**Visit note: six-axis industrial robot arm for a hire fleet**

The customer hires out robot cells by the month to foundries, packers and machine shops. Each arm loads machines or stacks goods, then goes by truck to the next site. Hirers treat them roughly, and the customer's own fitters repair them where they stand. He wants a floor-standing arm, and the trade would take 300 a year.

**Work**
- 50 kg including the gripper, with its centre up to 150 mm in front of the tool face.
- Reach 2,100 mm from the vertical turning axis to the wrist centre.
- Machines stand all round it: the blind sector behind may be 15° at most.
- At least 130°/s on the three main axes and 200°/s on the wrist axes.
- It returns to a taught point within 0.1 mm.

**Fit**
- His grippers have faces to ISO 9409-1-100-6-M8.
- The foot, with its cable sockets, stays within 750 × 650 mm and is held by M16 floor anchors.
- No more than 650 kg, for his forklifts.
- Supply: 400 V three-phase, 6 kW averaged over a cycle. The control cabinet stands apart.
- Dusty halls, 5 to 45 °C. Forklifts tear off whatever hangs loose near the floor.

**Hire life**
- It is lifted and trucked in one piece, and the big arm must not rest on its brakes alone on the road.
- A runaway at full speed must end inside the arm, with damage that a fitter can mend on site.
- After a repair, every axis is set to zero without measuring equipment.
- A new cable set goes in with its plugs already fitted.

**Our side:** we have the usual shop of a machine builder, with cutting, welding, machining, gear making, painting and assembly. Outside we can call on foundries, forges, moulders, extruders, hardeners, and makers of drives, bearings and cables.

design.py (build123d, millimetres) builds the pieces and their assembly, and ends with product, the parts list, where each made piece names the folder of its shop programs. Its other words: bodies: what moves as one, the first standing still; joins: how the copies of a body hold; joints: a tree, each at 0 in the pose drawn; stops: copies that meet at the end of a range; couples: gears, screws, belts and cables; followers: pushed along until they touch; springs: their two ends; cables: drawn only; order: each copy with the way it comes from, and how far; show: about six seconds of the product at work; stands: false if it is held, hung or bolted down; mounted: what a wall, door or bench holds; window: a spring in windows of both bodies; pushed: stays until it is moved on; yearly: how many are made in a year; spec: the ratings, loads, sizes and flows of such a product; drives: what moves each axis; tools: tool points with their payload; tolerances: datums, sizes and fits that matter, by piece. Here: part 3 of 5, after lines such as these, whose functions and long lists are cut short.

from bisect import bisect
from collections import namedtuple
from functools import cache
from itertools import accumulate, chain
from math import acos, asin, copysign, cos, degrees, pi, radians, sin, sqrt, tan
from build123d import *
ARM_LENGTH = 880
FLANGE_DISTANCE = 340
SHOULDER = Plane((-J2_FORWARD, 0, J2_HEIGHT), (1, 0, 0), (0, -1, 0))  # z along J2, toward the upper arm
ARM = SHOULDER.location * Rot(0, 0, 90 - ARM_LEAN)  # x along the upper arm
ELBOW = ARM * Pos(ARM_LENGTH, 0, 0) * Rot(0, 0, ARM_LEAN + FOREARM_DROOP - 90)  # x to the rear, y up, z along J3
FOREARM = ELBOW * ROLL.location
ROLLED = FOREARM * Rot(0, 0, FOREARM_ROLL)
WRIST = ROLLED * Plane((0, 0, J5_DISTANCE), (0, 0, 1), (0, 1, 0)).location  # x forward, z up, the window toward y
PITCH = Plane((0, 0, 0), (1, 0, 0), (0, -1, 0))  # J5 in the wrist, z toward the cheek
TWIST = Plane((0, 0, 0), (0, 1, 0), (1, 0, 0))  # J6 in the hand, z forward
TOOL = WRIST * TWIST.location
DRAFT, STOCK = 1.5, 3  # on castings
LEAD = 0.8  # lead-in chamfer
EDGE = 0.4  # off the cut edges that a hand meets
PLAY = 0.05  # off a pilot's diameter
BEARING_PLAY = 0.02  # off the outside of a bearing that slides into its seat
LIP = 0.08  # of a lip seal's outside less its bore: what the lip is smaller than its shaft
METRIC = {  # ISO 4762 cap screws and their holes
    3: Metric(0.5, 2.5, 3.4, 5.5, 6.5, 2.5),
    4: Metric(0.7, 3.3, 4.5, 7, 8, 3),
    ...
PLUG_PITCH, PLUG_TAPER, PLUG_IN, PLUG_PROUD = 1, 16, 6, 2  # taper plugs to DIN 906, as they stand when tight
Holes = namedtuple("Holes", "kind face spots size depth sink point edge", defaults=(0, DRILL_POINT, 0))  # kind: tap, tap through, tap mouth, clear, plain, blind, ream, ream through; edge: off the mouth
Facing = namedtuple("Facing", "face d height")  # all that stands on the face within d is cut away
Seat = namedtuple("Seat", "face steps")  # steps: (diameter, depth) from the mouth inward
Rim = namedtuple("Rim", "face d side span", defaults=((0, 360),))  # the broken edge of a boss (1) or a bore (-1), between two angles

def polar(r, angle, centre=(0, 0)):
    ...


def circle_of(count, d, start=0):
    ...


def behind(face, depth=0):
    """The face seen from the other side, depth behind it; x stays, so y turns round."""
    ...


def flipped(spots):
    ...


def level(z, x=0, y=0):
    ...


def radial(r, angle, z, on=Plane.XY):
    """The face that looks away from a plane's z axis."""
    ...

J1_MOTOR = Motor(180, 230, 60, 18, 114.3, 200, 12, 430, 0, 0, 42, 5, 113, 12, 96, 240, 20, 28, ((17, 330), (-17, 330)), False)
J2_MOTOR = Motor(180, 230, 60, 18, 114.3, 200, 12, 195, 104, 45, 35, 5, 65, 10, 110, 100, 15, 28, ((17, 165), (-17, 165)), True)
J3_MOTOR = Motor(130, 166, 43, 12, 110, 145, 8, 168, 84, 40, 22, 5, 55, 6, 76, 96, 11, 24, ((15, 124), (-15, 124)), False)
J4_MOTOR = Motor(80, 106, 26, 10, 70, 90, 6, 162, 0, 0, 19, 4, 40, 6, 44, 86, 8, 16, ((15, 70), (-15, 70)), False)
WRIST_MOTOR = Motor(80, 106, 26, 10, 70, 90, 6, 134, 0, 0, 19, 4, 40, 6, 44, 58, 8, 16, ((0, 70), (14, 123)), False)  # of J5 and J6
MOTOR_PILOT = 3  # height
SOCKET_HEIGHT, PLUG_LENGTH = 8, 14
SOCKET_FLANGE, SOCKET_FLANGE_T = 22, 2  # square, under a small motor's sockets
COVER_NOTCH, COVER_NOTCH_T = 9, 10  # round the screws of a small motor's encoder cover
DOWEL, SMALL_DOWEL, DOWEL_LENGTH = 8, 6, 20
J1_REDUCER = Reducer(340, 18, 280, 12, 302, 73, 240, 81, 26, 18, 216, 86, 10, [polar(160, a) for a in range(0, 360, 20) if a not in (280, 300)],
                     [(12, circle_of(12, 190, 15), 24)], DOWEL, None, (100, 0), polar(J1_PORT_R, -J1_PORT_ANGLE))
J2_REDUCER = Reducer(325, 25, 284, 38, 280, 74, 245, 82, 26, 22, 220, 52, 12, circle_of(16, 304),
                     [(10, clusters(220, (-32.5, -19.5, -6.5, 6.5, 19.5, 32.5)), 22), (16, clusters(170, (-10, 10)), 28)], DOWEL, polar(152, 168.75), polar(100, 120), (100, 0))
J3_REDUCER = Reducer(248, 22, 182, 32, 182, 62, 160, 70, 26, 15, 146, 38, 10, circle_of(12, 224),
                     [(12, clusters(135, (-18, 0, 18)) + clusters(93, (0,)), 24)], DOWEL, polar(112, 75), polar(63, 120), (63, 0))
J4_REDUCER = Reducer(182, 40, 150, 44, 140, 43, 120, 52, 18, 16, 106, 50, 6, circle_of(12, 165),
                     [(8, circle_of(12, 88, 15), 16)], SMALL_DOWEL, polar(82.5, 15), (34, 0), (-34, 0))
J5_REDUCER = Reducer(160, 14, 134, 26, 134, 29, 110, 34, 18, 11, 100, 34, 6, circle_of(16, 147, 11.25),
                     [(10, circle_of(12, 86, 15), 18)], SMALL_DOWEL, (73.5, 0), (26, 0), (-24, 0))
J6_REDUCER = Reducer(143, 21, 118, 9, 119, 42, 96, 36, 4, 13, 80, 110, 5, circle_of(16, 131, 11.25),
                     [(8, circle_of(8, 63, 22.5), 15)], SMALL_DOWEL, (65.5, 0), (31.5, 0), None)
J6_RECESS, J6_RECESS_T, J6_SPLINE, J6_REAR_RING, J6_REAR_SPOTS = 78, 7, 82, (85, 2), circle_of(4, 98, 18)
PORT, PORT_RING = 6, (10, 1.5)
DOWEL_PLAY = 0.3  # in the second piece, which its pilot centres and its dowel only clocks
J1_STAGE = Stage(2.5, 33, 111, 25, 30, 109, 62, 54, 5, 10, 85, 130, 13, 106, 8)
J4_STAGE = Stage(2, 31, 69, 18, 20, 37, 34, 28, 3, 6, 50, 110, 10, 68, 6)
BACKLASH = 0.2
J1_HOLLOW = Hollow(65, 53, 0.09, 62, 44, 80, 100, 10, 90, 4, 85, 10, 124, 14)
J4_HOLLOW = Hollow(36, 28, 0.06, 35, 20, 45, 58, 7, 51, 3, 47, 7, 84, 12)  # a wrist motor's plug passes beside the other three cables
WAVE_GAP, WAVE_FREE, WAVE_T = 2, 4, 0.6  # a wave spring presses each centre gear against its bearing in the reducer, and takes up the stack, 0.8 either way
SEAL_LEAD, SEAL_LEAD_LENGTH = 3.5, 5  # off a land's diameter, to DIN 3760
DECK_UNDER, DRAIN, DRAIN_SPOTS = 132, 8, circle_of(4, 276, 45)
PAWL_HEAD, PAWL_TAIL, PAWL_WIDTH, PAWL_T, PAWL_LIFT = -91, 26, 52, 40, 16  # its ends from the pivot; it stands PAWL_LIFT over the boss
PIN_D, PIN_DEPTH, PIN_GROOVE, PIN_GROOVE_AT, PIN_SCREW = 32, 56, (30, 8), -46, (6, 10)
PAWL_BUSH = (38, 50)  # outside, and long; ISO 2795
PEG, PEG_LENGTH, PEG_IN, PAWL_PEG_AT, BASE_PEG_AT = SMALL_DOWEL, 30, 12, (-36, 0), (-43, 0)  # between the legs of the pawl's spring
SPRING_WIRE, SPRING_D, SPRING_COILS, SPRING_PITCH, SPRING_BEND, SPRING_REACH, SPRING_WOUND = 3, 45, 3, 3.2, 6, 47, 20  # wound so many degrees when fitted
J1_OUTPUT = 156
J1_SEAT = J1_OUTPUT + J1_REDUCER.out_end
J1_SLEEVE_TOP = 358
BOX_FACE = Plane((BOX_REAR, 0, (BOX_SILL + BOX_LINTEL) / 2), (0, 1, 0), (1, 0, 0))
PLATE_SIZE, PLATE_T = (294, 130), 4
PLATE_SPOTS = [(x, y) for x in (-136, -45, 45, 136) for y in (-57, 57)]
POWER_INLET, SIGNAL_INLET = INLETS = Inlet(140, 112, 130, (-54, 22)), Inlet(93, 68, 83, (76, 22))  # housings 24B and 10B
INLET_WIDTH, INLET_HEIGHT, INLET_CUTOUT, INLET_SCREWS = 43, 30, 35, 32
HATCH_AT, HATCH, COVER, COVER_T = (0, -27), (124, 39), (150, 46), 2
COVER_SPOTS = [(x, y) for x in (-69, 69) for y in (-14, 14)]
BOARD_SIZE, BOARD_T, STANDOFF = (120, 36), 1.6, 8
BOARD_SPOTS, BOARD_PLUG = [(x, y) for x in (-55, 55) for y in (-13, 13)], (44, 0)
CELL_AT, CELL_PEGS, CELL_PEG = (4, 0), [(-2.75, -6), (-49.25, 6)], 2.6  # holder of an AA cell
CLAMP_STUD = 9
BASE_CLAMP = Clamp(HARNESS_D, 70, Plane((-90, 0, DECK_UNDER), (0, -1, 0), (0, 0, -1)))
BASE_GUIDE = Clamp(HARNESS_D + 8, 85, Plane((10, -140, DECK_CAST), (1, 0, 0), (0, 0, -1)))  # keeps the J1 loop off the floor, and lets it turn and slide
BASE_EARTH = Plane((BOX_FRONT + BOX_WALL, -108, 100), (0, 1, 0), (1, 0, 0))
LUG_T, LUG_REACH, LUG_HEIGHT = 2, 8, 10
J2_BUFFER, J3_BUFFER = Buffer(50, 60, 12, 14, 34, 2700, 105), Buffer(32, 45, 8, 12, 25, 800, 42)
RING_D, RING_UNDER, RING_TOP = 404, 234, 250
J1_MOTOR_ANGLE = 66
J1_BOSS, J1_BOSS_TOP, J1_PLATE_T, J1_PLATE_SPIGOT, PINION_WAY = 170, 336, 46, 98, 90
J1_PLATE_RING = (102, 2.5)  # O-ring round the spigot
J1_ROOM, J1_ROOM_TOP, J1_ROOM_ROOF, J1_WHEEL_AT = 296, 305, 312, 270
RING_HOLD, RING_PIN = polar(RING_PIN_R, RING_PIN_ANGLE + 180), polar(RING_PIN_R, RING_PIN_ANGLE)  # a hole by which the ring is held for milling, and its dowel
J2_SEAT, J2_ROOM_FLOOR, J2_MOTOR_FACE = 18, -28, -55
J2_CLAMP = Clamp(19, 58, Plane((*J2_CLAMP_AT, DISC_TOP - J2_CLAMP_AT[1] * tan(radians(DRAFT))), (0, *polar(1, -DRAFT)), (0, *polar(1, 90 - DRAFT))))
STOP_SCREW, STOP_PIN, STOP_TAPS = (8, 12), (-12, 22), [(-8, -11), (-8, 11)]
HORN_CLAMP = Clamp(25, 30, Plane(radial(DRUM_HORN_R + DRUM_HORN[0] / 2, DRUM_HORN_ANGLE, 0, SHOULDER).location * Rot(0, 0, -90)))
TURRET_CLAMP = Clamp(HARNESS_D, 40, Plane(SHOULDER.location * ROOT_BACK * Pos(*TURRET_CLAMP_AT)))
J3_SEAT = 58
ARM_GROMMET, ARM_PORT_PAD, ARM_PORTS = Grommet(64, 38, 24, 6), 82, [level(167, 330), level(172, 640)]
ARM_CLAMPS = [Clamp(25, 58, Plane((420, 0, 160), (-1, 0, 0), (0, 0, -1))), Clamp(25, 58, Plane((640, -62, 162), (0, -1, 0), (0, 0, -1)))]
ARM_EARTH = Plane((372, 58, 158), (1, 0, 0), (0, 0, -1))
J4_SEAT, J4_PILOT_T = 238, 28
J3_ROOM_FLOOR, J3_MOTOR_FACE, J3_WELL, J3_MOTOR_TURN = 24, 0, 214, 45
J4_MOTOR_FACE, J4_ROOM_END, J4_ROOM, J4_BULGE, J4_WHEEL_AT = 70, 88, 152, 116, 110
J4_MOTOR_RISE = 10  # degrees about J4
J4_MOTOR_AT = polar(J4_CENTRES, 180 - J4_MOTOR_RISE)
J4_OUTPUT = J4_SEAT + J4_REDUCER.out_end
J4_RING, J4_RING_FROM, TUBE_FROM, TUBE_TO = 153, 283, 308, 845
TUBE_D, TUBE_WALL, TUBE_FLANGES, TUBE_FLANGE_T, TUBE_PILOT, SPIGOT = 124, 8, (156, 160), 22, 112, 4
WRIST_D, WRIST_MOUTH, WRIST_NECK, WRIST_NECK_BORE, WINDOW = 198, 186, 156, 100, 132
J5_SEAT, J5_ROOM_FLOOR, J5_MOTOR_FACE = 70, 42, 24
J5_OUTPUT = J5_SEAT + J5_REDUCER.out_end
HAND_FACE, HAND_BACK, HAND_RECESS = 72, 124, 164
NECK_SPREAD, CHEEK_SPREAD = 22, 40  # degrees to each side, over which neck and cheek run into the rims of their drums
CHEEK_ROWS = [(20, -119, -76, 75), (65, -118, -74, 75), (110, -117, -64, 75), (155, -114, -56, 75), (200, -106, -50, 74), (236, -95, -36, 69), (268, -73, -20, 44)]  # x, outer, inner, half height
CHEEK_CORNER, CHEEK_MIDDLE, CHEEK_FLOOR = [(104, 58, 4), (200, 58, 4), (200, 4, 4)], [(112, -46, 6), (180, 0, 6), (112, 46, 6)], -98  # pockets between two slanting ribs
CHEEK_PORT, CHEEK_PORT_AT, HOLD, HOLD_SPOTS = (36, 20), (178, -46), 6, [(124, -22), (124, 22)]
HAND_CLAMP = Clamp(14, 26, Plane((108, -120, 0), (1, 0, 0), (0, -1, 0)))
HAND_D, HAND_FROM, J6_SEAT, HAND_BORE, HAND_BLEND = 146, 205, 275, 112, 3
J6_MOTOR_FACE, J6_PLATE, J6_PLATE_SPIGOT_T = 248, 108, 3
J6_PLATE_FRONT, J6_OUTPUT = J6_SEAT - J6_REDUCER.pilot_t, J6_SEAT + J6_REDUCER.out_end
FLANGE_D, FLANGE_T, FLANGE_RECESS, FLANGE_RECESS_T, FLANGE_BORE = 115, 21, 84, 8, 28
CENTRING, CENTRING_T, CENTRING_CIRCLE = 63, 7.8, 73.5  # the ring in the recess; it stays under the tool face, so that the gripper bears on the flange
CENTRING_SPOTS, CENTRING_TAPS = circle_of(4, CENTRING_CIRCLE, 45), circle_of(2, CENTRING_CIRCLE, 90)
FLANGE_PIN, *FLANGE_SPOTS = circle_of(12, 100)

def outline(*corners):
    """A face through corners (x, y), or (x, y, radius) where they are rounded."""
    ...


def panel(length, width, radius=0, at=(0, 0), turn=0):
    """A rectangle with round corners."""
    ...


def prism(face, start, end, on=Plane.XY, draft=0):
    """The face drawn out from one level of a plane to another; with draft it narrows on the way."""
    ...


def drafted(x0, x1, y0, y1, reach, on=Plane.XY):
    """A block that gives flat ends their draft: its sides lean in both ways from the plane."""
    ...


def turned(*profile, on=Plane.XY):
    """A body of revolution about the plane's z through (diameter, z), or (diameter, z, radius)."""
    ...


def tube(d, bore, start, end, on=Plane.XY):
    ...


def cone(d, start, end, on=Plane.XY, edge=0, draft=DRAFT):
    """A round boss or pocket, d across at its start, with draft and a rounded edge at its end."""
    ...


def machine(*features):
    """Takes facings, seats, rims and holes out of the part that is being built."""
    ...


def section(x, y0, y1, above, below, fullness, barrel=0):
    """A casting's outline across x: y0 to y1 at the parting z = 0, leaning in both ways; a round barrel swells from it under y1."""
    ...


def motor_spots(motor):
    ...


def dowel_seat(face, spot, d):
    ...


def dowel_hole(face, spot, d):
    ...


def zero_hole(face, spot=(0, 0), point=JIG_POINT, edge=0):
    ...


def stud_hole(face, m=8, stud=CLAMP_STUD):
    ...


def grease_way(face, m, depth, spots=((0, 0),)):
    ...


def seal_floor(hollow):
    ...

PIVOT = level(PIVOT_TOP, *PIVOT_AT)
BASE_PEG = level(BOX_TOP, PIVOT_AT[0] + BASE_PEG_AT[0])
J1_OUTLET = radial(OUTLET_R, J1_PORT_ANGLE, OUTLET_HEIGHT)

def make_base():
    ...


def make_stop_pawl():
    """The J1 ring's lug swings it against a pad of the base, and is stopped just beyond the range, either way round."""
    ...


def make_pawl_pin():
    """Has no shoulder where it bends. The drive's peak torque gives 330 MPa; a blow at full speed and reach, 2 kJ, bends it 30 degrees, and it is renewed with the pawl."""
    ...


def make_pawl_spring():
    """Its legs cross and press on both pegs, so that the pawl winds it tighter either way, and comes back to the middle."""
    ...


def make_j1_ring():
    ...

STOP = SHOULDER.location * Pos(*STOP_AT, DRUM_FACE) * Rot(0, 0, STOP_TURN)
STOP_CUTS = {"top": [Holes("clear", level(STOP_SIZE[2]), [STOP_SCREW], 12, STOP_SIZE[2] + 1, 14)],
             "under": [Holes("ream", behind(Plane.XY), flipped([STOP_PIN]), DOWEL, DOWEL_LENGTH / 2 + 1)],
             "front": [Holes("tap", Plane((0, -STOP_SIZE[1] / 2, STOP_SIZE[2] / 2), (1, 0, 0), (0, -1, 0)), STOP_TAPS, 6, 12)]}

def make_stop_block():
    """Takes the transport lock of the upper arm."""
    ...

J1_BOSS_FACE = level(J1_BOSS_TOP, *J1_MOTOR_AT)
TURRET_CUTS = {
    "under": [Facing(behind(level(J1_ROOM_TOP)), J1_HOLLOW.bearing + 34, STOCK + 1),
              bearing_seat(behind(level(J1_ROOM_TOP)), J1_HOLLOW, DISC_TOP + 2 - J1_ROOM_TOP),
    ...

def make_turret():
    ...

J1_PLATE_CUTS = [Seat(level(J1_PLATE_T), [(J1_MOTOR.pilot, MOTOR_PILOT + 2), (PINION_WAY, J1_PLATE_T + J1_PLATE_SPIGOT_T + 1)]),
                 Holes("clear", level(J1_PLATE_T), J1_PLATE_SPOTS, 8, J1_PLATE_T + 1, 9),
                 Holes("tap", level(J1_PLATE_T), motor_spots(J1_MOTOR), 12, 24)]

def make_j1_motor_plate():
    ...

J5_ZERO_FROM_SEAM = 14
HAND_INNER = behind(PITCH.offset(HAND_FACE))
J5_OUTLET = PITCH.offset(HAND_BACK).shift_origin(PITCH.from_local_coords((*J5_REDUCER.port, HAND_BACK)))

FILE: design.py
HAND_CUTS = {
    "inner": [Facing(HAND_INNER, WRIST_D + 8, 14),
              Seat(HAND_INNER, [(HAND_RECESS, J5_OUTPUT - 4 - HAND_FACE), (J5_REDUCER.out, J5_OUTPUT - HAND_FACE)]),
              dowel_seat(behind(PITCH.offset(J5_OUTPUT)), J5_REDUCER.out_pin, SMALL_DOWEL)],
    "outer": [Holes("clear", PITCH.offset(HAND_BACK + 1), J5_REDUCER.taps[0][1], 10, HAND_BACK + 2 - J5_OUTPUT, 11)],
    "hold": [Holes("plain", PITCH.offset(HAND_BACK), HOLD_SPOTS, HOLD, HAND_BACK + CHEEK_FLOOR + 1)],
    "front": [Facing(TWIST.offset(J6_SEAT), HAND_D + 4, STOCK + 3), Seat(TWIST.offset(J6_SEAT), [(J6_REDUCER.pilot, J6_REDUCER.pilot_t + 2)]),
              Holes("tap", TWIST.offset(J6_SEAT), J6_REDUCER.spots, 5, 12), dowel_seat(TWIST.offset(J6_SEAT), J6_REDUCER.pin, SMALL_DOWEL)],
    "jig": [grease_way(J5_OUTLET, 8, HAND_BACK + 1 - J5_OUTPUT), stud_hole(HAND_CLAMP.face),
            zero_hole(radial(WRIST_D / 2, -90, HAND_FACE + J5_ZERO_FROM_SEAM, PITCH)), zero_hole(radial(HAND_D / 2, -90, J6_SEAT - 24, TWIST))],  # the gauge of J6 also takes the flange's dowel hole
    "rims": [Rim(HAND_INNER, WRIST_D, 1, (CHEEK_SPREAD, 360 - CHEEK_SPREAD)), Rim(TWIST.offset(J6_SEAT), HAND_D, 1),
             *[Rim(Plane(PITCH.location * Pos(x, y, HAND_BACK - abs(y) * tan(radians(DRAFT)))), METRIC[10].sink, -1) for x, y in J5_REDUCER.taps[0][1]]],
}


@cache
def hand_skin():
    with BuildPart() as skin:
        loft([section(x, outer, inner, half, half, 5) for x, outer, inner, half in CHEEK_ROWS])
        with BuildPart():
            add(turned((0, HAND_FACE - 2 * STOCK), (WRIST_D, HAND_FACE - 2 * STOCK), (WRIST_D, HAND_BACK - 1, 14), (0, HAND_BACK + 6), on=PITCH))
            add(drafted(-WRIST_D, WRIST_D, -HAND_BACK, STOCK + 2 - HAND_FACE, WRIST_D), mode=Mode.INTERSECT)
        with BuildPart():
            add(turned((0, HAND_FROM - 3), (HAND_D, HAND_FROM, 6), (HAND_D, J6_SEAT + 2 * STOCK), (0, J6_SEAT + 2 * STOCK), on=TWIST))
            add(drafted(HAND_FROM - 6, J6_SEAT + STOCK + 1, -HAND_D, HAND_D, HAND_D), mode=Mode.INTERSECT)
        fillet(skin.edges(Select.NEW), HAND_BLEND)
        add(cone(20, -6, 0, HAND_CLAMP.face, draft=30))
    return skin.solid()


@cache
def hand_room():
    with BuildPart() as room:
        add(tube(HAND_BORE, 0, HAND_FROM - 12, J6_SEAT + STOCK + 3, TWIST))
        for pocket in (CHEEK_CORNER, [(x, -y, r) for x, y, r in CHEEK_CORNER], CHEEK_MIDDLE):
            add(prism(outline(*pocket), 40, -CHEEK_FLOOR, PITCH))
        add(prism(panel(*CHEEK_PORT, CHEEK_PORT[1], CHEEK_PORT_AT), 40, HAND_BACK, PITCH))
        add(tube(HAND_RECESS - 2 * STOCK, 0, HAND_FACE - STOCK - 4, J5_OUTPUT - 4 - STOCK, PITCH))
    return room.part


def make_hand():
    with BuildPart() as hand:
        add(hand_skin())
        add(hand_room(), mode=Mode.SUBTRACT)
        machine(*chain(*HAND_CUTS.values()))
    return hand.part


J6_SPIGOT, J6_SPIGOT_END = J6_SPLINE - PLAY, J6_PLATE_FRONT + J6_PLATE_SPIGOT_T
J6_PLATE_OUTSIDE = [(J6_SPIGOT - 2 * LEAD, J6_SPIGOT_END), (J6_SPIGOT, J6_SPIGOT_END - LEAD), (J6_SPIGOT, J6_PLATE_FRONT), (J6_PLATE, J6_PLATE_FRONT), (J6_PLATE, J6_MOTOR_FACE + LEAD), (J6_PLATE - 2 * LEAD, J6_MOTOR_FACE)]
J6_PLATE_INSIDE = [(WRIST_MOTOR.pilot + 2 * LEAD, J6_MOTOR_FACE), (WRIST_MOTOR.pilot, J6_MOTOR_FACE + LEAD), (WRIST_MOTOR.pilot, J6_SPIGOT_END)]
J6_PLATE_CUTS = [Holes("tap", behind(level(J6_MOTOR_FACE)), motor_spots(WRIST_MOTOR), 6, 11.5), Holes("clear", behind(level(J6_MOTOR_FACE)), J6_REAR_SPOTS, 5, J6_PLATE_FRONT - J6_MOTOR_FACE + 1)]


def make_j6_motor_plate():
    with BuildPart() as plate:
        add(turned(*J6_PLATE_OUTSIDE, *J6_PLATE_INSIDE))
        machine(*J6_PLATE_CUTS)
    return plate.part


FLANGE_BACK, FLANGE_FLOOR, FLANGE_SPIGOT = FLANGE_DISTANCE - FLANGE_T, FLANGE_DISTANCE - FLANGE_RECESS_T, J6_RECESS - PLAY
FLANGE_OUTSIDE = [(FLANGE_SPIGOT - 2 * LEAD, J6_OUTPUT), (FLANGE_SPIGOT, J6_OUTPUT + LEAD), (FLANGE_SPIGOT, FLANGE_BACK), (FLANGE_D - 2, FLANGE_BACK), (FLANGE_D, FLANGE_BACK + 1), (FLANGE_D, FLANGE_DISTANCE - 1), (FLANGE_D - 2, FLANGE_DISTANCE)]
FLANGE_INSIDE = [(FLANGE_BORE, FLANGE_FLOOR), (FLANGE_BORE, J6_OUTPUT)]
FLANGE_CUTS = [Holes("tap", level(FLANGE_DISTANCE), FLANGE_SPOTS, 8, 13, edge=EDGE), Holes("ream", level(FLANGE_DISTANCE), [FLANGE_PIN], 8, 10, edge=EDGE),
               Holes("clear", level(FLANGE_FLOOR), J6_REDUCER.taps[0][1], 8, FLANGE_FLOOR - J6_OUTPUT + 1, 8.5, edge=EDGE),
               dowel_seat(behind(level(J6_OUTPUT)), J6_REDUCER.out_pin, SMALL_DOWEL),
               Holes("tap", level(FLANGE_FLOOR), CENTRING_SPOTS, 3, 7)]
FLANGE_RIM = Rim(level(FLANGE_FLOOR), FLANGE_BORE, -1)


def make_tool_flange():
    with BuildPart() as flange:
        add(turned(*FLANGE_OUTSIDE, (FLANGE_RECESS + 2 * LEAD, FLANGE_DISTANCE), (FLANGE_RECESS, FLANGE_DISTANCE - LEAD), (FLANGE_RECESS, FLANGE_FLOOR),
                   *FLANGE_INSIDE))
        machine(*FLANGE_CUTS, FLANGE_RIM)
    return flange.part


CENTRING_TOP, CENTRING_OUTSIDE = FLANGE_FLOOR + CENTRING_T, FLANGE_RECESS - PLAY
CENTRING_CUTS = [Holes("clear", level(CENTRING_TOP), CENTRING_SPOTS, 3, CENTRING_T + 1, 3.5, edge=EDGE),
                 Holes("tap through", level(CENTRING_TOP), CENTRING_TAPS, 3, CENTRING_T + 1, edge=EDGE)]


def make_centring_ring():
    """Centres the gripper. It covers the flange's screws, so two of its own screws, set in the two threads, lift it by 2 mm, and it is drawn out by their heads."""
    with BuildPart() as ring:
        add(turned((CENTRING_OUTSIDE - 2 * LEAD, FLANGE_FLOOR), (CENTRING_OUTSIDE, FLANGE_FLOOR + LEAD), (CENTRING_OUTSIDE, CENTRING_TOP - EDGE), (CENTRING_OUTSIDE - 2 * EDGE, CENTRING_TOP),
                   (CENTRING + 2 * LEAD, CENTRING_TOP), (CENTRING, CENTRING_TOP - LEAD), (CENTRING, FLANGE_FLOOR)))
        machine(*CENTRING_CUTS)
    return ring.part


# ================================================================ spur stages and cable sleeves
def toothed(module, teeth):
    """Involute teeth of 20 degrees, one of them centred on x."""
    pitch = module * teeth / 2
    base, root, tip = pitch * cos(radians(20)), pitch - 1.25 * module, pitch + module
    involute = lambda r: degrees(tan(acos(min(base / r, 1))) - acos(min(base / r, 1)))
    half = lambda r: degrees((pi * module / 2 - BACKLASH / 2) / 2 / pitch) + involute(pitch) - involute(r)
    radii = [root + (tip - root) * k / 5 for k in range(6)]
    edges = []
    for k in range(teeth):
        at, following = 360 * k / teeth, 360 * (k + 1) / teeth
        edges += [Edge.make_spline([Vector(polar(r, at - half(r))) for r in radii]), Edge.make_three_point_arc(polar(tip, at - half(tip)), polar(tip, at), polar(tip, at + half(tip))),
                  Edge.make_spline([Vector(polar(r, at + half(r))) for r in radii[::-1]]), Edge.make_line(polar(root, at + half(root)), polar(root, following - half(root)))]
    return Face(Wire(edges))


def keyway(motor):
    """Width, and reach from the axis, of a hub's keyway to DIN 6885."""
    return motor.key, motor.shaft / 2 + (2.8 if motor.key <= 6 else 3.3)


def key_slot(motor, start, end):
    width, reach = keyway(motor)
    return prism(panel(reach, width, at=(reach / 2, 0)), start, end)


def wheel_holes(stage):
    return Holes("clear", level(stage.web), circle_of(6, stage.circle), stage.screw, stage.web + 1)


def wheel_inside(stage):
    return [(stage.recess, stage.width), (stage.recess, stage.web), (stage.bore, stage.web), (stage.bore, LEAD), (stage.bore + 2 * LEAD, 0)]


def wheel(stage):
    with BuildPart() as gear:
        extrude(toothed(stage.module, stage.wheel), stage.width, dir=(0, 0, 1))
        add(turned((0, stage.width), *wheel_inside(stage), (0, 0)), mode=Mode.SUBTRACT)
        machine(wheel_holes(stage))
    return gear.part


def pinion(stage, motor):
    with BuildPart() as gear:
        extrude(level(stage.pinion_length - stage.pinion_width) * toothed(stage.module, stage.pinion), stage.pinion_width, dir=(0, 0, 1))
        add(turned((0, 0), (stage.hub - 2, 0), (stage.hub, 1), (stage.hub, stage.pinion_length - stage.pinion_width), (0, stage.pinion_length - stage.pinion_width)))
        machine(Seat(behind(Plane.XY), [(motor.shaft, stage.pinion_length + 1)]))
        add(key_slot(motor, 0, stage.pinion_length), mode=Mode.SUBTRACT)
    return gear.part


def end_washer(stage):
    with BuildPart() as washer:
        Cylinder(stage.washer / 2, stage.washer_t, align=(Align.CENTER, Align.CENTER, Align.MIN))
        Hole(METRIC[stage.end_screw].clear / 2)
    return washer.part


def sleeve_outside(hollow, seat, length):
    """A tube with one end turned down to be pressed in; the other has a hardened and ground land for a lip seal, and a lead-in of 20 degrees."""
    d, pressed, land = hollow.sleeve, hollow.sleeve - 1 + hollow.press, length - hollow.land_length
    return [(pressed - 1, 0), (pressed, 1.5), (pressed, seat), (d, seat), (d, land - (d - hollow.land) / 2), (hollow.land, land), (hollow.land, length - SEAL_LEAD_LENGTH), (hollow.land - SEAL_LEAD, length)]


def sleeve_inside(hollow, length):
    """Both mouths are eased for the cables."""
    bore = hollow.sleeve_bore
    return [(bore + 2 * LEAD, length), (bore, length - LEAD), (bore, LEAD), (bore + 2 * LEAD, 0)]


def sleeve(hollow, seat, length):
    with BuildPart() as part:
        add(turned(*sleeve_outside(hollow, seat, length), *sleeve_inside(hollow, length)))
    return part.part


J1_SLEEVE = (J1_HOLLOW, J1_OUTPUT - DECK_UNDER, J1_SLEEVE_TOP - DECK_UNDER)
J4_SLEEVE = (J4_HOLLOW, TUBE_FROM + SPIGOT - J4_OUTPUT, TUBE_FROM + SPIGOT - J4_MOTOR_FACE + 6)


def make_j1_wheel():
    return wheel(J1_STAGE)


def make_j4_wheel():
    return wheel(J4_STAGE)


def make_j1_pinion():
    return pinion(J1_STAGE, J1_MOTOR)


def make_j4_pinion():
    return pinion(J4_STAGE, J4_MOTOR)


def make_j1_end_washer():
    return end_washer(J1_STAGE)


def make_j4_end_washer():
    return end_washer(J4_STAGE)


def make_j1_sleeve():
    return sleeve(*J1_SLEEVE)


def make_j4_sleeve():
    return sleeve(*J4_SLEEVE)


# ================================================================ connector plate and battery board
def inlet_spots(inlet, at=(0, 0)):
    return [(at[0] + i * inlet.screws / 2, at[1] + j * INLET_SCREWS / 2) for i in (-1, 1) for j in (-1, 1)]


INLET_HOLES = [spot for inlet in INLETS for spot in inlet_spots(inlet, inlet.at)]
COVER_HOLES, STANDOFF_HOLE = [(HATCH_AT[0] + x, HATCH_AT[1] + y) for x, y in COVER_SPOTS], 4.2
EARTH_AT = (-100, -32)
PLATE_WINDOWS = [(*inlet.at, inlet.cutout, INLET_CUTOUT) for inlet in INLETS] + [(*HATCH_AT, *HATCH)]


def make_connector_plate():
    with BuildPart() as plate:
        with BuildSketch():
            RectangleRounded(*PLATE_SIZE, 6)
            for x, y, length, width in PLATE_WINDOWS:
                with Locations((x, y)):
                    RectangleRounded(length, width, 3, mode=Mode.SUBTRACT)
            for spots, d in ((PLATE_SPOTS, METRIC[6].clear), (INLET_HOLES + COVER_HOLES + [EARTH_AT], 4)):
                with Locations(*spots):
                    Circle(d / 2, mode=Mode.SUBTRACT)
        extrude(amount=PLATE_T)
    return plate.part


def make_battery_cover():
    """Carries the battery board, so that the cell comes out with it while the harness stays."""
    with BuildPart() as cover:
        with BuildSketch():
            RectangleRounded(*COVER, 4)
            for spots, d in ((COVER_SPOTS, METRIC[4].clear), (BOARD_SPOTS, STANDOFF_HOLE)):
                with Locations(*spots):
                    Circle(d / 2, mode=Mode.SUBTRACT)
        extrude(amount=COVER_T)
    return cover.part


def make_battery_board():
    """Keeps the six encoders' turn counts while the cabinet is off."""
    with BuildPart() as board:
        with BuildSketch():
            Rectangle(*BOARD_SIZE)
            with Locations(*BOARD_SPOTS):
                Circle(1.6, mode=Mode.SUBTRACT)
            with Locations(CELL_AT), Locations(*CELL_PEGS):
                Circle(CELL_PEG / 2, mode=Mode.SUBTRACT)
        extrude(amount=BOARD_T)
    return board.part


# ================================================================ bought: servo motors, z along the shaft from the flange's face
ServoMotor = namedtuple("ServoMotor", "housing stator rotor brake encoder bearing plug seal")


def motor_levels(motor):
    """Where stator, brake, rear bearing and encoder begin, back from the flange."""
    stator = motor.race + 11
    brake = stator + motor.stack + 7
    rear = brake + round(motor.frame / 6) + 3
    return stator, brake, rear, max(rear + motor.race + 3, motor.body + 5 if motor.cap else 0)


def motor_sockets(motor):
    """The faces of the power and the encoder socket."""
    return [Plane((motor.frame / 2 + SOCKET_HEIGHT + 8 * motor.finned, across, -back), (0, 0, 1), (1, 0, 0)) for across, back in motor.sockets]


def motor_section(motor):
    half, notch = motor.frame / 2, motor.notch
    with BuildSketch() as sketch:
        if motor.finned:
            Circle(half + 8)
            with Locations(*motor_spots(motor)):
                Circle(METRIC[motor.screw].sink / 2 + 2, mode=Mode.SUBTRACT)
            with Locations(*[Rot(0, 0, side + turn) * Pos(half + 8, 0) for side in (90, 180, 270) for turn in range(-30, 31, 5)]):
                Rectangle(18, 4, mode=Mode.SUBTRACT)
        else:
            RectangleRounded(motor.frame, motor.frame, half / 3)
            with GridLocations(2 * (notch + half / 2), 2 * (notch + half / 2), 2, 2):
                RectangleRounded(half, half, half / 6, mode=Mode.SUBTRACT)
    return sketch.sketch


def ring_bearing(bore, d, width):
    """A sealed rolling bearing as one piece, z from 0."""
    low, high = bore + (d - bore) / 3.5, d - (d - bore) / 3.5
    with BuildPart() as bearing:
        add(turned((bore, 0), (low, 0), (low, 1), (high, 1), (high, 0), (d, 0), (d, width), (high, width), (high, width - 1), (low, width - 1), (low, width), (bore, width)))
    return bearing.part


def o_ring(bore, cord):
    with BuildPart() as ring:
        Torus((bore + cord) / 2, cord / 2)
    return ring.part


def ring_groove(bore, cord, face=Plane.XY):
    return tube(bore + 2.6 * cord, bore - 0.2, -0.8 * cord, 0, face)


def motor_o_ring(motor):
    """Bore and cord of the O-ring in the flange's face."""
    return round(motor.pilot + 3), 2 if motor.frame > 100 else 1.5


@cache
def servo_motor(motor):
    stator_at, brake_at, rear_at, encoder_at = motor_levels(motor)
    journal, yoke = motor.shaft + 6, round(2 * sqrt(2) * motor.notch) - 8
    race, disc, end = journal + 2 * motor.race, min(motor.frame - 32, 60), motor.body + motor.cap_length
    ring, cord = motor_o_ring(motor)
    with BuildPart() as housing:
        with BuildSketch():
            Rectangle(motor.frame, motor.frame)
            Circle(motor.corner / 2, mode=Mode.INTERSECT)
            with Locations(*motor_spots(motor)):
                Circle(METRIC[motor.screw].clear / 2, mode=Mode.SUBTRACT)
        extrude(amount=-motor.flange)
        extrude(level(-motor.flange) * motor_section(motor), motor.flange - motor.body)
        if not motor.finned:
            chamfer(housing.faces().sort_by(Axis.Z)[0].edges(), 1.5)
        if motor.frame < 100:
            corners = [Plane(Rot(0, 0, turn) * Pos(motor.notch - 1, motor.notch - 1, COVER_NOTCH_T - end)) for turn in range(0, 360, 90)]
            notch = panel(3 * COVER_NOTCH, 3 * COVER_NOTCH, COVER_NOTCH / 2, (COVER_NOTCH, COVER_NOTCH))
            add([prism(notch, 0, -COVER_NOTCH_T, corner) for corner in corners], mode=Mode.SUBTRACT)
            add([behind(corner).location * cap_screw(3, 2) for corner in corners])
        if motor.cap:
            add(cone(motor.cap, -motor.body, -end, edge=5))
        add(turned((0, 0), (motor.pilot - PLAY, 0), (motor.pilot - PLAY, MOTOR_PILOT - 0.5), (motor.pilot - 1, MOTOR_PILOT), (0, MOTOR_PILOT)))
        for socket in motor_sockets(motor):
            add(tube(motor.socket, 0, -SOCKET_HEIGHT - 1 - 6 * motor.finned, 0, socket))
            if motor.frame < 100:
                foot = socket.offset(SOCKET_FLANGE_T - SOCKET_HEIGHT)
                add(prism(panel(SOCKET_FLANGE, SOCKET_FLANGE, 2), -SOCKET_FLANGE_T - 2, 0, foot))
                add([foot.location * Pos(*spot) * cap_screw(3, 2) for spot in circle_of(4, SOCKET_FLANGE + 1, 45)])
            add(tube(motor.socket - 4, 0, 1 - SOCKET_HEIGHT, 0, socket), mode=Mode.SUBTRACT)
        add(ring_groove(ring, cord), mode=Mode.SUBTRACT)
        add(turned((0, MOTOR_PILOT), (journal + 1, MOTOR_PILOT), (journal + 1, -4), (race, -4), (race, -4 - motor.race), (yoke, -4 - motor.race), (yoke, -rear_at + 3), (race, -rear_at + 3), (race, -rear_at - motor.race),
                   (disc - 10, -rear_at - motor.race), (disc - 10, -encoder_at), (disc + 6, -encoder_at), (disc + 6, 3 - end), (0, 3 - end)), mode=Mode.SUBTRACT)
    with BuildPart() as stator:
        gap, back = motor.rotor + 2, -stator_at - motor.stack
        add(turned((gap, -stator_at), (gap + 4, -stator_at), (gap + 4, 5 - stator_at), (yoke - 8, 5 - stator_at), (yoke - 8, -stator_at), (yoke, -stator_at),
                   (yoke, back), (yoke - 8, back), (yoke - 8, back - 5), (gap + 4, back - 5), (gap + 4, back), (gap, back)))
    with BuildPart() as rotor:
        shaft, seat = motor.shaft - 0.02, journal - PLAY
        add(turned((0, motor.shaft_length), (shaft - 2, motor.shaft_length), (shaft, motor.shaft_length - 1), (shaft, motor.collar), (seat, motor.collar), (seat, -stator_at), (motor.rotor, -stator_at),
                   (motor.rotor, back), (seat, back), (seat, -rear_at - motor.race), (9, -rear_at - motor.race), (9, -encoder_at - 12), (0, -encoder_at - 12)))
        width, reach = keyway(motor)
        add(prism(panel(reach - 0.3, width - 0.02, at=((reach - 0.3) / 2, 0)), motor.collar + 3, motor.shaft_length - 3))  # key
        add(tube(*shaft_thread(motor)[:1], 0, motor.shaft_length - shaft_thread(motor)[1], motor.shaft_length), mode=Mode.SUBTRACT)
    with BuildPart() as brake:
        add(turned((journal + 1, -brake_at), (yoke - 14, -brake_at), (yoke - 14, -brake_at - 4), (yoke - 6, -brake_at - 4), (yoke - 6, 3 - rear_at), (journal + 1, 3 - rear_at)))
    with BuildPart() as encoder:
        add(turned((10, -encoder_at), (disc, -encoder_at), (disc, -encoder_at - 18, 2), (0, -encoder_at - 18), (0, -encoder_at - 13), (10, -encoder_at - 13)))
    with BuildPart() as plug:
        add(turned((0, 2 - SOCKET_HEIGHT), (motor.socket - 4, 2 - SOCKET_HEIGHT), (motor.socket - 4, 0), (motor.socket + 2, 0), (motor.socket + 2, 8), (motor.socket - 2, 9), (motor.socket - 3, PLUG_LENGTH), (0, PLUG_LENGTH)))
    return ServoMotor(housing.part, stator.part, rotor.part, brake.part, encoder.part, ring_bearing(journal, race, motor.race), plug.part, o_ring(ring, cord))


def shaft_thread(motor):
    """Size and depth of the centre thread."""
    return (10, 24) if motor.shaft > 30 else (6, 16)


def motor_bearings(motor):
    return [Pos(0, 0, -4 - motor.race), Pos(0, 0, -motor_levels(motor)[2] - motor.race)]


# ================================================================ bought: reducers
Cycloidal = namedtuple("Cycloidal", "case carrier disc bearing seal ring")
RING_CORD = 2.5


def case_holes(reducer):
    return Holes("clear", level(reducer.flange_t), reducer.spots, reducer.screw, reducer.flange_t, reducer.screw + 0.5)


def case_bore(reducer):
    return min(round((reducer.body + reducer.out) / 2), reducer.pilot - 12)


def reducer_levels(reducer):
    """Where the two main bearings and the two discs begin, and the discs' thickness."""
    low, high = 1 - reducer.pilot_t, reducer.out_end - reducer.rim - 1 - reducer.race
    disc = (high - low - reducer.race - 3) / 2
    return [low, high], [low + reducer.race + 1, high - 1 - disc], disc


def reducer_o_ring(reducer):
    return round(reducer.pilot - 1.6 * RING_CORD), RING_CORD


def reducer_case(reducer, inside):
    pilot, groove = reducer.pilot - PLAY, reducer_o_ring(reducer)[0]
    with BuildPart() as case:
        add(turned((pilot - 2, -reducer.pilot_t), (pilot, 1 - reducer.pilot_t), (pilot, -6.7), (groove, -6.7), (groove, -3.3), (pilot, -3.3), (pilot, 0), (reducer.flange, 0), (reducer.flange, reducer.flange_t - 0.5),
                   (reducer.flange - 1, reducer.flange_t), (reducer.body, reducer.flange_t), (reducer.body, reducer.body_end - 1), (reducer.body - 2, reducer.body_end), *inside))
        machine(case_holes(reducer))
        if reducer.pin:
            machine(Holes("plain", level(reducer.flange_t), [reducer.pin], reducer.dowel + DOWEL_PLAY, reducer.flange_t))
    return case.part


def output_o_ring(hollow):
    """In the face of a hollow reducer's carrier, round the sleeve."""
    return hollow.sleeve + 7, RING_CORD


def output_holes(reducer):
    return [Holes("plain", level(reducer.out_end), spots, m, depth) for m, spots, depth in reducer.taps]


def cycloidal(reducer, hollow=None):
    """Case with its ring of pins, carrier with three posts and three cranks, two discs, two angular-contact main bearings and a lip seal."""
    bore, (races, discs, disc_t), rim = case_bore(reducer), reducer_levels(reducer), reducer.out_end - reducer.rim
    band, posts = (races[0] + reducer.race, races[1]), circle_of(6, (reducer.journal + reducer.bore) / 2, 30)
    post, through = (reducer.journal - reducer.bore) / 3, hollow.sleeve + 1 if hollow else 0
    case = reducer_case(reducer, [(bore, reducer.body_end), (bore, band[1]), (bore - 6, band[1]), (bore - 6, band[0]), (bore, band[0]), (bore, -reducer.pilot_t)])
    with BuildPart() as carrier:
        out, journal, face = reducer.out - PLAY, reducer.journal - PLAY, level(reducer.out_end)
        add(turned((through, reducer.out_end), (out - 2, reducer.out_end), (out, reducer.out_end - 1), (out, rim), (journal, rim), (journal, band[1]), (reducer.bore, band[1]), (reducer.bore, band[1] + 6), (through, band[1] + 6)))
        add(tube(journal, reducer.bore, races[0], band[0]))
        with Locations(*posts):
            add(tube(post, 0, *band))
        if hollow:
            add(ring_groove(*output_o_ring(hollow), face), mode=Mode.SUBTRACT)
            for d, depth in ((hollow.bearing, hollow.bearing_t), (hollow.wave, hollow.bearing_t + 1)):  # seat of the centre gear's bearing, clear of its inner ring
                add(tube(d, 0, 0, depth, level(band[1])), mode=Mode.SUBTRACT)
        add(ring_groove(*PORT_RING, level(reducer.out_end, *reducer.port)), mode=Mode.SUBTRACT)
        machine(*output_holes(reducer), dowel_hole(face, reducer.out_pin, reducer.dowel), Holes("plain", face, [reducer.port], PORT, reducer.out_end - band[1]))
    with BuildPart() as disc:
        with BuildSketch():
            Circle(bore / 2 - 4)
            Circle(reducer.bore / 2, mode=Mode.SUBTRACT)
            with Locations(*posts):
                Circle(post / 2, mode=Mode.SUBTRACT)
        extrude(amount=disc_t)
    seal = lip_seal(reducer.out, bore, min(8, reducer.body_end - rim - 1))
    return Cycloidal(case, carrier.part, disc.part, ring_bearing(reducer.journal, bore, reducer.race), seal, o_ring(*reducer_o_ring(reducer)))


def lip_seal(bore, d, width):
    """A radial shaft seal, DIN 3760; its closed face is at z = 0, and its lip toward -z."""
    lip, case, edge = bore + (d - bore) / 3.5, d - (d - bore) / 3.5, bore - LIP * (d - bore)
    with BuildPart() as seal:
        add(turned((bore + 0.8, 0), (d, 0), (d, -width), (case, -width), (case, -width / 3), (lip, -width / 3), (lip, -0.9 * width), (edge, -0.9 * width), (edge, -0.65 * width), (bore + 0.8, -0.5 * width)))
    return seal.part


def input_seat(motor):
    """Where the screw bears that draws a sun gear onto the motor's shaft."""
    return Pos(0, 0, motor.shaft_length + shaft_thread(motor)[0] - 1)


def input_gear(reducer, motor, gap):
    """The sun gear of a solid reducer, keyed to the motor whose flange is gap behind the seat."""
    start, end, screw = motor.collar - gap, reducer_levels(reducer)[0][1] + 1, shaft_thread(motor)[0]
    with BuildPart() as gear:
        add(tube(reducer.bore - 2, 0, start, end))
        machine(Seat(behind(level(start)), [(motor.shaft, motor.shaft_length - motor.collar + 1)]))
        add(key_slot(motor, start, motor.shaft_length - gap), mode=Mode.SUBTRACT)
        machine(Holes("clear", level(end), [(0, 0)], screw, end - start, end + gap - input_seat(motor).position.Z))
    return gear.part


def centre_gear(reducer, stage, hollow, wheel_at, bearing_at):
    """The hollow sun gear of a hollow reducer, with a flange for the spur wheel and a journal at each end."""
    bore, end = hollow.sleeve + 3, bearing_at - hollow.bearing_t + 0.5
    shoulder, nose = reducer_levels(reducer)[0][1], hollow.journal - BEARING_PLAY
    tip = shoulder + hollow.bearing_t
    with BuildPart() as gear:
        add(turned((bore, tip), (nose - 2 * LEAD, tip), (nose, tip - LEAD), (nose, shoulder), (reducer.bore - 2, shoulder), (reducer.bore - 2, wheel_at + hollow.flange_t), (hollow.flange, wheel_at + hollow.flange_t),
                   (hollow.flange, wheel_at), (stage.bore - PLAY, wheel_at), (stage.bore - PLAY, bearing_at + 1), (stage.bore - 2, bearing_at), (hollow.journal, bearing_at), (hollow.journal, end + 1), (hollow.journal - 2, end), (bore, end)))
        machine(Holes("plain", level(wheel_at + hollow.flange_t), circle_of(6, stage.circle), stage.screw, hollow.flange_t))
    return gear.part


StrainWave = namedtuple("StrainWave", "case cup generator bearing seal")
GENERATOR_HUB, CUP_FLOOR, J6_SEAL_T = 32, 19, 7
J6_REAR = behind(level(-J6_REDUCER.pilot_t))
J6_REAR_TAPS = Holes("plain", J6_REAR, J6_REAR_SPOTS, 5, 15)
J6_RACE = J6_REDUCER.out_end - J6_REDUCER.rim - 1 - J6_REDUCER.race


def strain_wave(reducer, motor, gap):
    """Circular spline and case, flexspline with the output flange, wave generator, a crossed-roller bearing and a lip seal."""
    rim, pilot, wall, mouth = reducer.out_end - reducer.rim, reducer.pilot - PLAY, reducer.journal - 2, J6_PLATE_SPIGOT_T + 1 - reducer.pilot_t
    with BuildPart() as case:
        add(turned((pilot - 2, -reducer.pilot_t), (pilot, 1 - reducer.pilot_t), (pilot, 0), (reducer.flange - 2, 0), (reducer.flange, 1), (reducer.flange, reducer.flange_t - 0.5), (reducer.flange - 1, reducer.flange_t),
                   (reducer.body, reducer.flange_t), (reducer.body, reducer.body_end - 1), (reducer.body - 2, reducer.body_end), (reducer.bore, reducer.body_end), (reducer.bore, J6_RACE), (J6_SPLINE, J6_RACE), (J6_SPLINE, -reducer.pilot_t)))
        add(ring_groove(*J6_REAR_RING, J6_REAR), mode=Mode.SUBTRACT)
        machine(case_holes(reducer), J6_REAR_TAPS, dowel_hole(behind(Plane.XY), reducer.pin, reducer.dowel))
    with BuildPart() as cup:
        out, journal, top = reducer.out - PLAY, reducer.journal - PLAY, reducer.out_end + J6_RECESS_T
        add(turned((0, reducer.out_end), (J6_RECESS, reducer.out_end), (J6_RECESS, top), (out - 2, top), (out, top - 1), (out, rim), (journal, rim), (journal, mouth), (wall, mouth),
                   (wall, CUP_FLOOR), (GENERATOR_HUB / 2, CUP_FLOOR), (GENERATOR_HUB / 2, CUP_FLOOR + 8), (0, CUP_FLOOR + 8)))
        machine(*output_holes(reducer), dowel_hole(level(reducer.out_end), reducer.out_pin, reducer.dowel))
    with BuildPart() as generator:
        start, end = motor.collar - gap, input_seat(motor).position.Z - gap
        add(turned((0, start), (GENERATOR_HUB, start), (GENERATOR_HUB, mouth), (wall - 1, mouth), (wall - 1, mouth + 14), (GENERATOR_HUB, mouth + 14), (GENERATOR_HUB, end), (0, end)))
        machine(Seat(behind(level(start)), [(motor.shaft, motor.shaft_length - motor.collar + 1)]), Holes("clear", level(end), [(0, 0)], shaft_thread(motor)[0], end - start))
        add(key_slot(motor, start, motor.shaft_length - gap), mode=Mode.SUBTRACT)
    return StrainWave(case.part, cup.part, generator.part, ring_bearing(reducer.journal, reducer.bore, reducer.race), lip_seal(reducer.out, reducer.bore, J6_SEAL_T))


# ================================================================ bought: small parts
@cache
def cap_screw(m, length):
    size = METRIC[m]
    with BuildPart() as screw:
        add(turned((0, -length), (m - 1, -length), (m, 0.5 - length), (m, 0), (size.head, 0), (size.head, 0.9 * m), (size.head - 0.2 * m, m), (0, m)))
        with BuildSketch(Plane.XY.offset(m)):
            RegularPolygon(size.key / 2, 6, major_radius=False)
        extrude(amount=-0.55 * m, mode=Mode.SUBTRACT)
    return screw.part


@cache
def set_screw(m, length):
    with BuildPart() as screw:
        add(turned((0, -length), (m - 1.2, -length), (m, 0.6 - length), (m, 0), (0, 0)))
        with BuildSketch():
            RegularPolygon(m / 4, 6, major_radius=False)
        extrude(amount=-0.6 * m, mode=Mode.SUBTRACT)
    return screw.part


@cache
def taper_plug(m):
    """DIN 906; it comes tight where it has the thread's diameter, at z = 0."""
    with BuildPart() as plug:
        add(turned((0, -PLUG_IN), (m - PLUG_IN / PLUG_TAPER, -PLUG_IN), (m + PLUG_PROUD / PLUG_TAPER, PLUG_PROUD), (0, PLUG_PROUD)))
        with BuildSketch(level(PLUG_PROUD)):
            RegularPolygon(m / 4, 6, major_radius=False)
        extrude(amount=-4, mode=Mode.SUBTRACT)
    return plug.part


@cache
def dowel(d, length=DOWEL_LENGTH):
    with BuildPart() as pin:
        add(turned((0, 0), (0.8 * d, 0), (d, d / 10), (d, length - d / 10), (0.8 * d, length), (0, length)))
    return pin.part


def cable_clamp(clamp):
    """A lined pipe clamp or sliding guide on a stud; the harness runs along x."""
    with BuildPart() as ring:
        add(tube(clamp.bore + 8, clamp.bore, -8, 8, Plane.YZ.shift_origin((0, 0, clamp.height))))
        add(turned((0, -CLAMP_STUD), (7, -CLAMP_STUD), (8, 0.5 - CLAMP_STUD), (8, 0), (13, 0), (13, clamp.height - clamp.bore / 2 - 1), (0, clamp.height - clamp.bore / 2 - 1)))
    return ring.part


def grommet(size):
    """A split rubber grommet with two bell mouths; z = 0 in the middle of the wall."""
    half = [(size.bore, size.wall / 6), (size.bore + 2 * size.lip, size.wall / 2 + size.lip), (size.d + 2 * size.lip, size.wall / 2 + size.lip), (size.d + 2 * size.lip, size.wall / 2), (size.d, size.wall / 2)]
    with BuildPart() as ring:
        add(turned(*half, *flipped(half[::-1])))
    return ring.part


def earth_lug():
    """A ring lug on its toothed washer, with the barrel bent up."""
    with BuildPart() as lug:
        add(tube(9, METRIC[4].clear, 0, LUG_T))
        add(prism(panel(5, 4, at=(LUG_REACH - 2.5, 0)), 0, LUG_T))
        add(tube(5, 0, 0, LUG_HEIGHT, level(0, LUG_REACH)))
    return lug.part


def bearing_rings(hollow):
    third, middle = (hollow.bearing - hollow.journal) / 3.2, (hollow.bearing + hollow.journal) / 2
    rings = []
    for face, land, track in ((hollow.journal, hollow.journal + third, middle - 0.05), (hollow.bearing - BEARING_PLAY, hollow.bearing - third, middle + 0.05)):
        with BuildPart() as ring:
            add(turned((face, 0), (land, 0), (land, 1), (track, 1), (track + 2, hollow.bearing_t / 2), (track, hollow.bearing_t - 1), (land, hollow.bearing_t - 1), (land, hollow.bearing_t), (face, hollow.bearing_t)))
        rings.append(ring.part)
    return rings


def wave_spring(hollow):
    """As it is squeezed between the outer ring and the seat's floor, and a tenth into each; z = 0 midway."""
    rise = (WAVE_GAP - WAVE_T) / 2 + 0.1
    rims = [Edge.make_spline([Vector(*polar(d / 2, turn), rise * cos(radians(hollow.waves * turn)) - WAVE_T / 2) for turn in range(0, 360, 9)], periodic=True) for d in (hollow.wave, hollow.bearing - 1)]
    with BuildPart() as spring:
        add(Solid.extrude(Face.make_surface_from_curves(*rims), (0, 0, WAVE_T)))
    return spring.part


def stop_buffer(size):
    """A profile damper of co-polyester on a stud; a blow at full speed crushes it, and it is renewed."""
    d, length, stud = size.d, size.length, size.stud
    with BuildPart() as buffer:
        add(turned((0, -stud), (size.screw - 1, -stud), (size.screw, 0.5 - stud), (size.screw, 0), (d, 0), (d, length, d / 8), (0, length)))
    return buffer.part


INLET_FLANGE = 5


def bulkhead(inlet):
    """A bulkhead housing with its keyed insert."""
    with BuildPart() as housing:
        add(prism(panel(inlet.length, INLET_WIDTH, 5), 0, INLET_FLANGE))
        add(prism(panel(inlet.cutout + 5, INLET_WIDTH, 6), 0, INLET_HEIGHT))
        add(prism(panel(inlet.cutout - 3, INLET_CUTOUT - 3, 3), -PLATE_T - 10, 0))
        add(prism(panel(inlet.cutout, INLET_CUTOUT + 3, 3), 12, INLET_HEIGHT), mode=Mode.SUBTRACT)
        with GridLocations(8, 8, inlet.cutout // 8 - 1, 3):
            add(tube(2.5, 0, 12, 24))
        machine(Holes("clear", level(INLET_FLANGE), inlet_spots(inlet), 4, INLET_FLANGE))
    return housing.part


def pawl_bush():
    """It stands out under the pawl: there it bears the pawl's weight, guides the spring and leaves the pin room to bend."""
    with BuildPart() as bush:
        add(tube(PAWL_BUSH[0], PIN_D, 0, PAWL_BUSH[1]))
    return bush.part


def make_standoff():
    with BuildPart() as standoff:
        add(tube(STANDOFF_HOLE, 3, 0, STANDOFF + COVER_T))
    return standoff.part


# ================================================================ where the drives lie
def on(face, spots, sink=0, link=Location()):
    """A place at each spot of a face."""
    return [link * face.location * Pos(x, y, -sink) for x, y in spots]


def in_holes(holes, link=Location()):
    """A place for a screw's head in each hole."""
    return on(holes.face, holes.spots, holes.sink, link)


def on_flange(motor, place):
    """The places of a motor's four screws."""
    return on(behind(level(-motor.flange)), motor_spots(motor), link=place)


def meshed(stage, turn):
    """Turns a pinion so that a gap faces the wheel, which lies at turn."""
    return Rot(0, 0, turn + 180 / stage.pinion)

PAWL, SPRING = PIVOT.offset(PAWL_LIFT).location, PIVOT.offset(SPRING_WIRE / 2 + 0.1).location
J1_UNIT = behind(level(J1_SEAT)).location
J2_UNIT = SHOULDER.offset(J2_SEAT).location
J3_UNIT = ELBOW * Pos(0, 0, J3_SEAT)
J4_UNIT = FOREARM * Pos(0, 0, J4_SEAT)
J5_UNIT = WRIST * PITCH.offset(J5_SEAT).location
J6_UNIT = TOOL * Pos(0, 0, J6_SEAT)
J2_CARRIER, J3_CARRIER, J4_CARRIER = ARM * Pos(0, 0, J2_SEAT), ARM * Pos(ARM_LENGTH, 0, J3_SEAT), ROLLED * Pos(0, 0, J4_SEAT)
J1_PLATE = J1_BOSS_FACE.location
M1 = J1_PLATE * Pos(0, 0, J1_PLATE_T) * Rot(180, 0, 0) * Rot(0, 0, 90)  # each motor's sockets look along its x
M2 = SHOULDER.offset(J2_MOTOR_FACE).location
M3 = ELBOW * Pos(0, 0, J3_MOTOR_FACE) * Rot(0, 0, J3_MOTOR_TURN)
M4 = FOREARM * Pos(*J4_MOTOR_AT, J4_MOTOR_FACE) * Rot(0, 0, 180)
M5 = WRIST * PITCH.offset(J5_MOTOR_FACE).location
M6 = TOOL * Pos(0, 0, J6_MOTOR_FACE)
J1_ROTOR, J4_ROTOR = M1 * meshed(J1_STAGE, 90 - J1_MOTOR_ANGLE), M4 * meshed(J4_STAGE, 180 - J4_MOTOR_RISE)
J1_PINION, J4_PINION = J1_ROTOR * Pos(0, 0, J1_MOTOR.collar), J4_ROTOR * Pos(0, 0, J4_MOTOR.collar)
J1_WHEEL = Pos(0, 0, J1_WHEEL_AT) * Rot(0, 0, J1_MOTOR_ANGLE)
J4_WHEEL = FOREARM * Pos(0, 0, J4_WHEEL_AT) * Rot(0, 0, -J4_MOTOR_RISE) * Rot(0, 180, 0)
J1_BEARING, J4_BEARING = Pos(0, 0, J1_ROOM_TOP), FOREARM * behind(level(J4_ROOM_END)).location
PLATE = BOX_FACE.location
BATTERY_COVER = PLATE * Pos(*HATCH_AT, PLATE_T)
BOARD = BATTERY_COVER * Pos(0, 0, -STANDOFF) * Rot(180, 0, 0)
EARTHS = [*on(behind(Plane.XY), flipped([EARTH_AT]), link=PLATE), BASE_EARTH.location, ARM * ARM_EARTH.location]
PITCH_FRAME = WRIST * PITCH.location
WRIST_MOTORS = [M5, M6]

if __name__ == "__main__":
    m1, m2, m3, m4, mw = (servo_motor(motor) for motor in (J1_MOTOR, J2_MOTOR, J3_MOTOR, J4_MOTOR, WRIST_MOTOR))
    r1, r4 = cycloidal(J1_REDUCER, J1_HOLLOW), cycloidal(J4_REDUCER, J4_HOLLOW)
    r2, r3, r5 = cycloidal(J2_REDUCER), cycloidal(J3_REDUCER), cycloidal(J5_REDUCER)
    r6 = strain_wave(J6_REDUCER, WRIST_MOTOR, J6_SEAT - J6_MOTOR_FACE)
    j1_rings, j4_rings = bearing_rings(J1_HOLLOW), bearing_rings(J4_HOLLOW)
    j2_buffer, j3_buffer = stop_buffer(J2_BUFFER), stop_buffer(J3_BUFFER)
    standoff, lug, arm_grommet, arm_clamp, port_ring = make_standoff(), earth_lug(), grommet(ARM_GROMMET), cable_clamp(ARM_CLAMPS[0]), o_ring(*PORT_RING)
    races = lambda reducer: [Pos(0, 0, z) for z in reducer_levels(reducer)[0]]
    discs = lambda reducer: [Pos(0, 0, z) for z in reducer_levels(reducer)[1]]
    lip = lambda reducer: Pos(0, 0, reducer.body_end)
    groove = lambda motor: Pos(0, 0, -0.3 * motor_o_ring(motor)[1])
    face_groove = lambda reducer: Pos(0, 0, reducer.out_end - 0.3 * RING_CORD)
    port_groove = lambda reducer: Pos(*reducer.port, reducer.out_end - 0.3 * PORT_RING[1])
    out_pin = lambda reducer: Pos(*reducer.out_pin, reducer.out_end - DOWEL_LENGTH / 2)
    behind_bearing = lambda hollow: Pos(0, 0, hollow.bearing_t + WAVE_GAP / 2)
    pilot_groove, pin = Pos(0, 0, -5), DOWEL_LENGTH / 2

    assembly = Compound(children=[
        Location() * make_base(),  # Base-1
        Pos(0, 0, DECK_UNDER) * make_j1_sleeve(),  # J1 sleeve-1
        BASE_CLAMP.face.location * cable_clamp(BASE_CLAMP),  # Base cable clamp-1
        BASE_GUIDE.face.location * cable_clamp(BASE_GUIDE),  # Base cable guide-1
        J1_OUTLET.location * taper_plug(10),  # J1 outlet plug-1
        PAWL * make_stop_pawl(),  # Stop pawl-1
        PIVOT.location * pawl_bush(),  # Pawl bush-1
        PAWL * Pos(*PAWL_PEG_AT, PEG_IN - PEG_LENGTH) * dowel(PEG, PEG_LENGTH),  # Pawl peg-1
        BASE_PEG.offset(-PEG_IN).location * dowel(PEG, PEG_LENGTH),  # Base peg-1
        SPRING * make_pawl_spring(),  # Pawl spring-1
        PIVOT.location * make_pawl_pin(),  # Pawl pin-1
        radial(PIN_GROOVE[0] / 2 + PIN_SCREW[1], 0, PIN_GROOVE_AT, PIVOT).location * set_screw(*PIN_SCREW),  # Pawl pin screw-1
        PLATE * make_connector_plate(),  # Connector plate-1
        *[place * cap_screw(6, 16) for place in on(level(PLATE_T), PLATE_SPOTS, link=PLATE)],  # Plate screw
        PLATE * Pos(*POWER_INLET.at, PLATE_T) * bulkhead(POWER_INLET),  # Power inlet-1
        PLATE * Pos(*SIGNAL_INLET.at, PLATE_T) * bulkhead(SIGNAL_INLET),  # Signal inlet-1
        *[place * cap_screw(4, 10) for place in on(level(PLATE_T + INLET_FLANGE), INLET_HOLES, link=PLATE)],  # Inlet screw
        *[place * lug for place in EARTHS],  # Earth lug
        EARTHS[0] * Pos(0, 0, LUG_T) * cap_screw(4, 6),  # Plate earth screw-1
        *[place * Pos(0, 0, LUG_T) * cap_screw(4, 8) for place in EARTHS[1:]],  # Earth screw
        BATTERY_COVER * make_battery_cover(),  # Battery cover-1
        *[place * cap_screw(4, 6) for place in on(level(COVER_T), COVER_SPOTS, link=BATTERY_COVER)],  # Cover screw
        *[place * standoff for place in on(behind(level(COVER_T)), BOARD_SPOTS, link=BATTERY_COVER)],  # Standoff
        BOARD * make_battery_board(),  # Battery board-1
        *[place * cap_screw(3, 8) for place in on(level(BOARD_T), BOARD_SPOTS, link=BOARD)],  # Board screw

        J1_UNIT * r1.case,  # J1 reducer case-1
        J1_UNIT * r1.carrier,  # J1 reducer carrier-1
        *[J1_UNIT * place * r1.disc for place in discs(J1_REDUCER)],  # J1 cycloid disc
        *[J1_UNIT * place * r1.bearing for place in races(J1_REDUCER)],  # J1 main bearing
        J1_UNIT * lip(J1_REDUCER) * r1.seal,  # J1 output seal-1
        J1_UNIT * Rot(0, 0, -J1_MOTOR_ANGLE) * centre_gear(J1_REDUCER, J1_STAGE, J1_HOLLOW, J1_SEAT - J1_WHEEL_AT, J1_SEAT - J1_ROOM_TOP),  # J1 reducer input-1
        J1_UNIT * races(J1_REDUCER)[1] * ring_bearing(J1_HOLLOW.journal, J1_HOLLOW.bearing, J1_HOLLOW.bearing_t),  # J1 input bearing-1
        J1_UNIT * pilot_groove * r1.ring,  # J1 case O-ring-1
        J1_UNIT * face_groove(J1_REDUCER) * o_ring(*output_o_ring(J1_HOLLOW)),  # J1 output O-ring-1
        J1_UNIT * port_groove(J1_REDUCER) * port_ring,  # J1 outlet O-ring-1
        J1_UNIT * out_pin(J1_REDUCER) * dowel(DOWEL),  # J1 output dowel-1
        *[place * cap_screw(10, 45) for place in in_holes(case_holes(J1_REDUCER), J1_UNIT)],  # J1 case screw
        *[place * cap_screw(12, 45) for place in on(behind(level(DECK_UNDER)), J1_REDUCER.taps[0][1])],  # J1 output screw
        J1_WHEEL * make_j1_wheel(),  # J1 wheel-1
        *[place * cap_screw(8, 25) for place in in_holes(wheel_holes(J1_STAGE), J1_WHEEL)],  # J1 wheel screw
        J1_BEARING * j1_rings[0],  # J1 wheel bearing inner ring-1
        J1_BEARING * j1_rings[1],  # J1 wheel bearing outer ring-1
        J1_BEARING * behind_bearing(J1_HOLLOW) * wave_spring(J1_HOLLOW),  # J1 wave spring-1
        J1_BEARING * Pos(0, 0, seal_floor(J1_HOLLOW)) * lip_seal(J1_HOLLOW.land, J1_HOLLOW.seal, J1_HOLLOW.seal_t),  # J1 sleeve seal-1
        Location() * make_j1_ring(),  # J1 ring-1
        Pos(*RING_PIN, RING_TOP - pin) * dowel(DOWEL),  # Ring dowel-1
        STOP * make_stop_block(),  # Stop block-1
        STOP * Pos(*STOP_PIN, -pin) * dowel(DOWEL),  # Stop block dowel-1
        *[place * cap_screw(12, 50) for place in in_holes(STOP_CUTS["top"][0], STOP)],  # Stop block screw
        Location() * make_turret(),  # Turret-1
        *[place * taper_plug(10) for place in in_holes(TURRET_CUTS["jig"][1])],  # J1 grease plug
        TURRET_CLAMP.face.location * cable_clamp(TURRET_CLAMP),  # Turret cable clamp-1
        HORN_CLAMP.face.location * cable_clamp(HORN_CLAMP),  # Horn cable clamp-1
        J2_CLAMP.face.location * cable_clamp(J2_CLAMP),  # J2 cable clamp-1
        J1_PLATE * make_j1_motor_plate(),  # J1 motor plate-1
        J1_PLATE * Pos(0, 0, -0.4 * J1_PLATE_RING[1]) * o_ring(*J1_PLATE_RING),  # J1 plate O-ring-1
        *[place * cap_screw(8, 50) for place in in_holes(J1_PLATE_CUTS[1], J1_PLATE)],  # J1 plate screw
        M1 * m1.housing,  # J1 motor housing-1
        M1 * m1.stator,  # J1 motor stator-1
        J1_ROTOR * m1.rotor,  # J1 motor rotor-1
        M1 * m1.brake,  # J1 motor brake-1
        M1 * m1.encoder,  # J1 motor encoder-1
        *[M1 * place * m1.bearing for place in motor_bearings(J1_MOTOR)],  # J1 motor bearing
        M1 * groove(J1_MOTOR) * m1.seal,  # J1 motor O-ring-1
        *[M1 * socket.location * m1.plug for socket in motor_sockets(J1_MOTOR)],  # J1 motor plug
        *[place * cap_screw(12, 35) for place in on_flange(J1_MOTOR, M1)],  # J1 motor screw
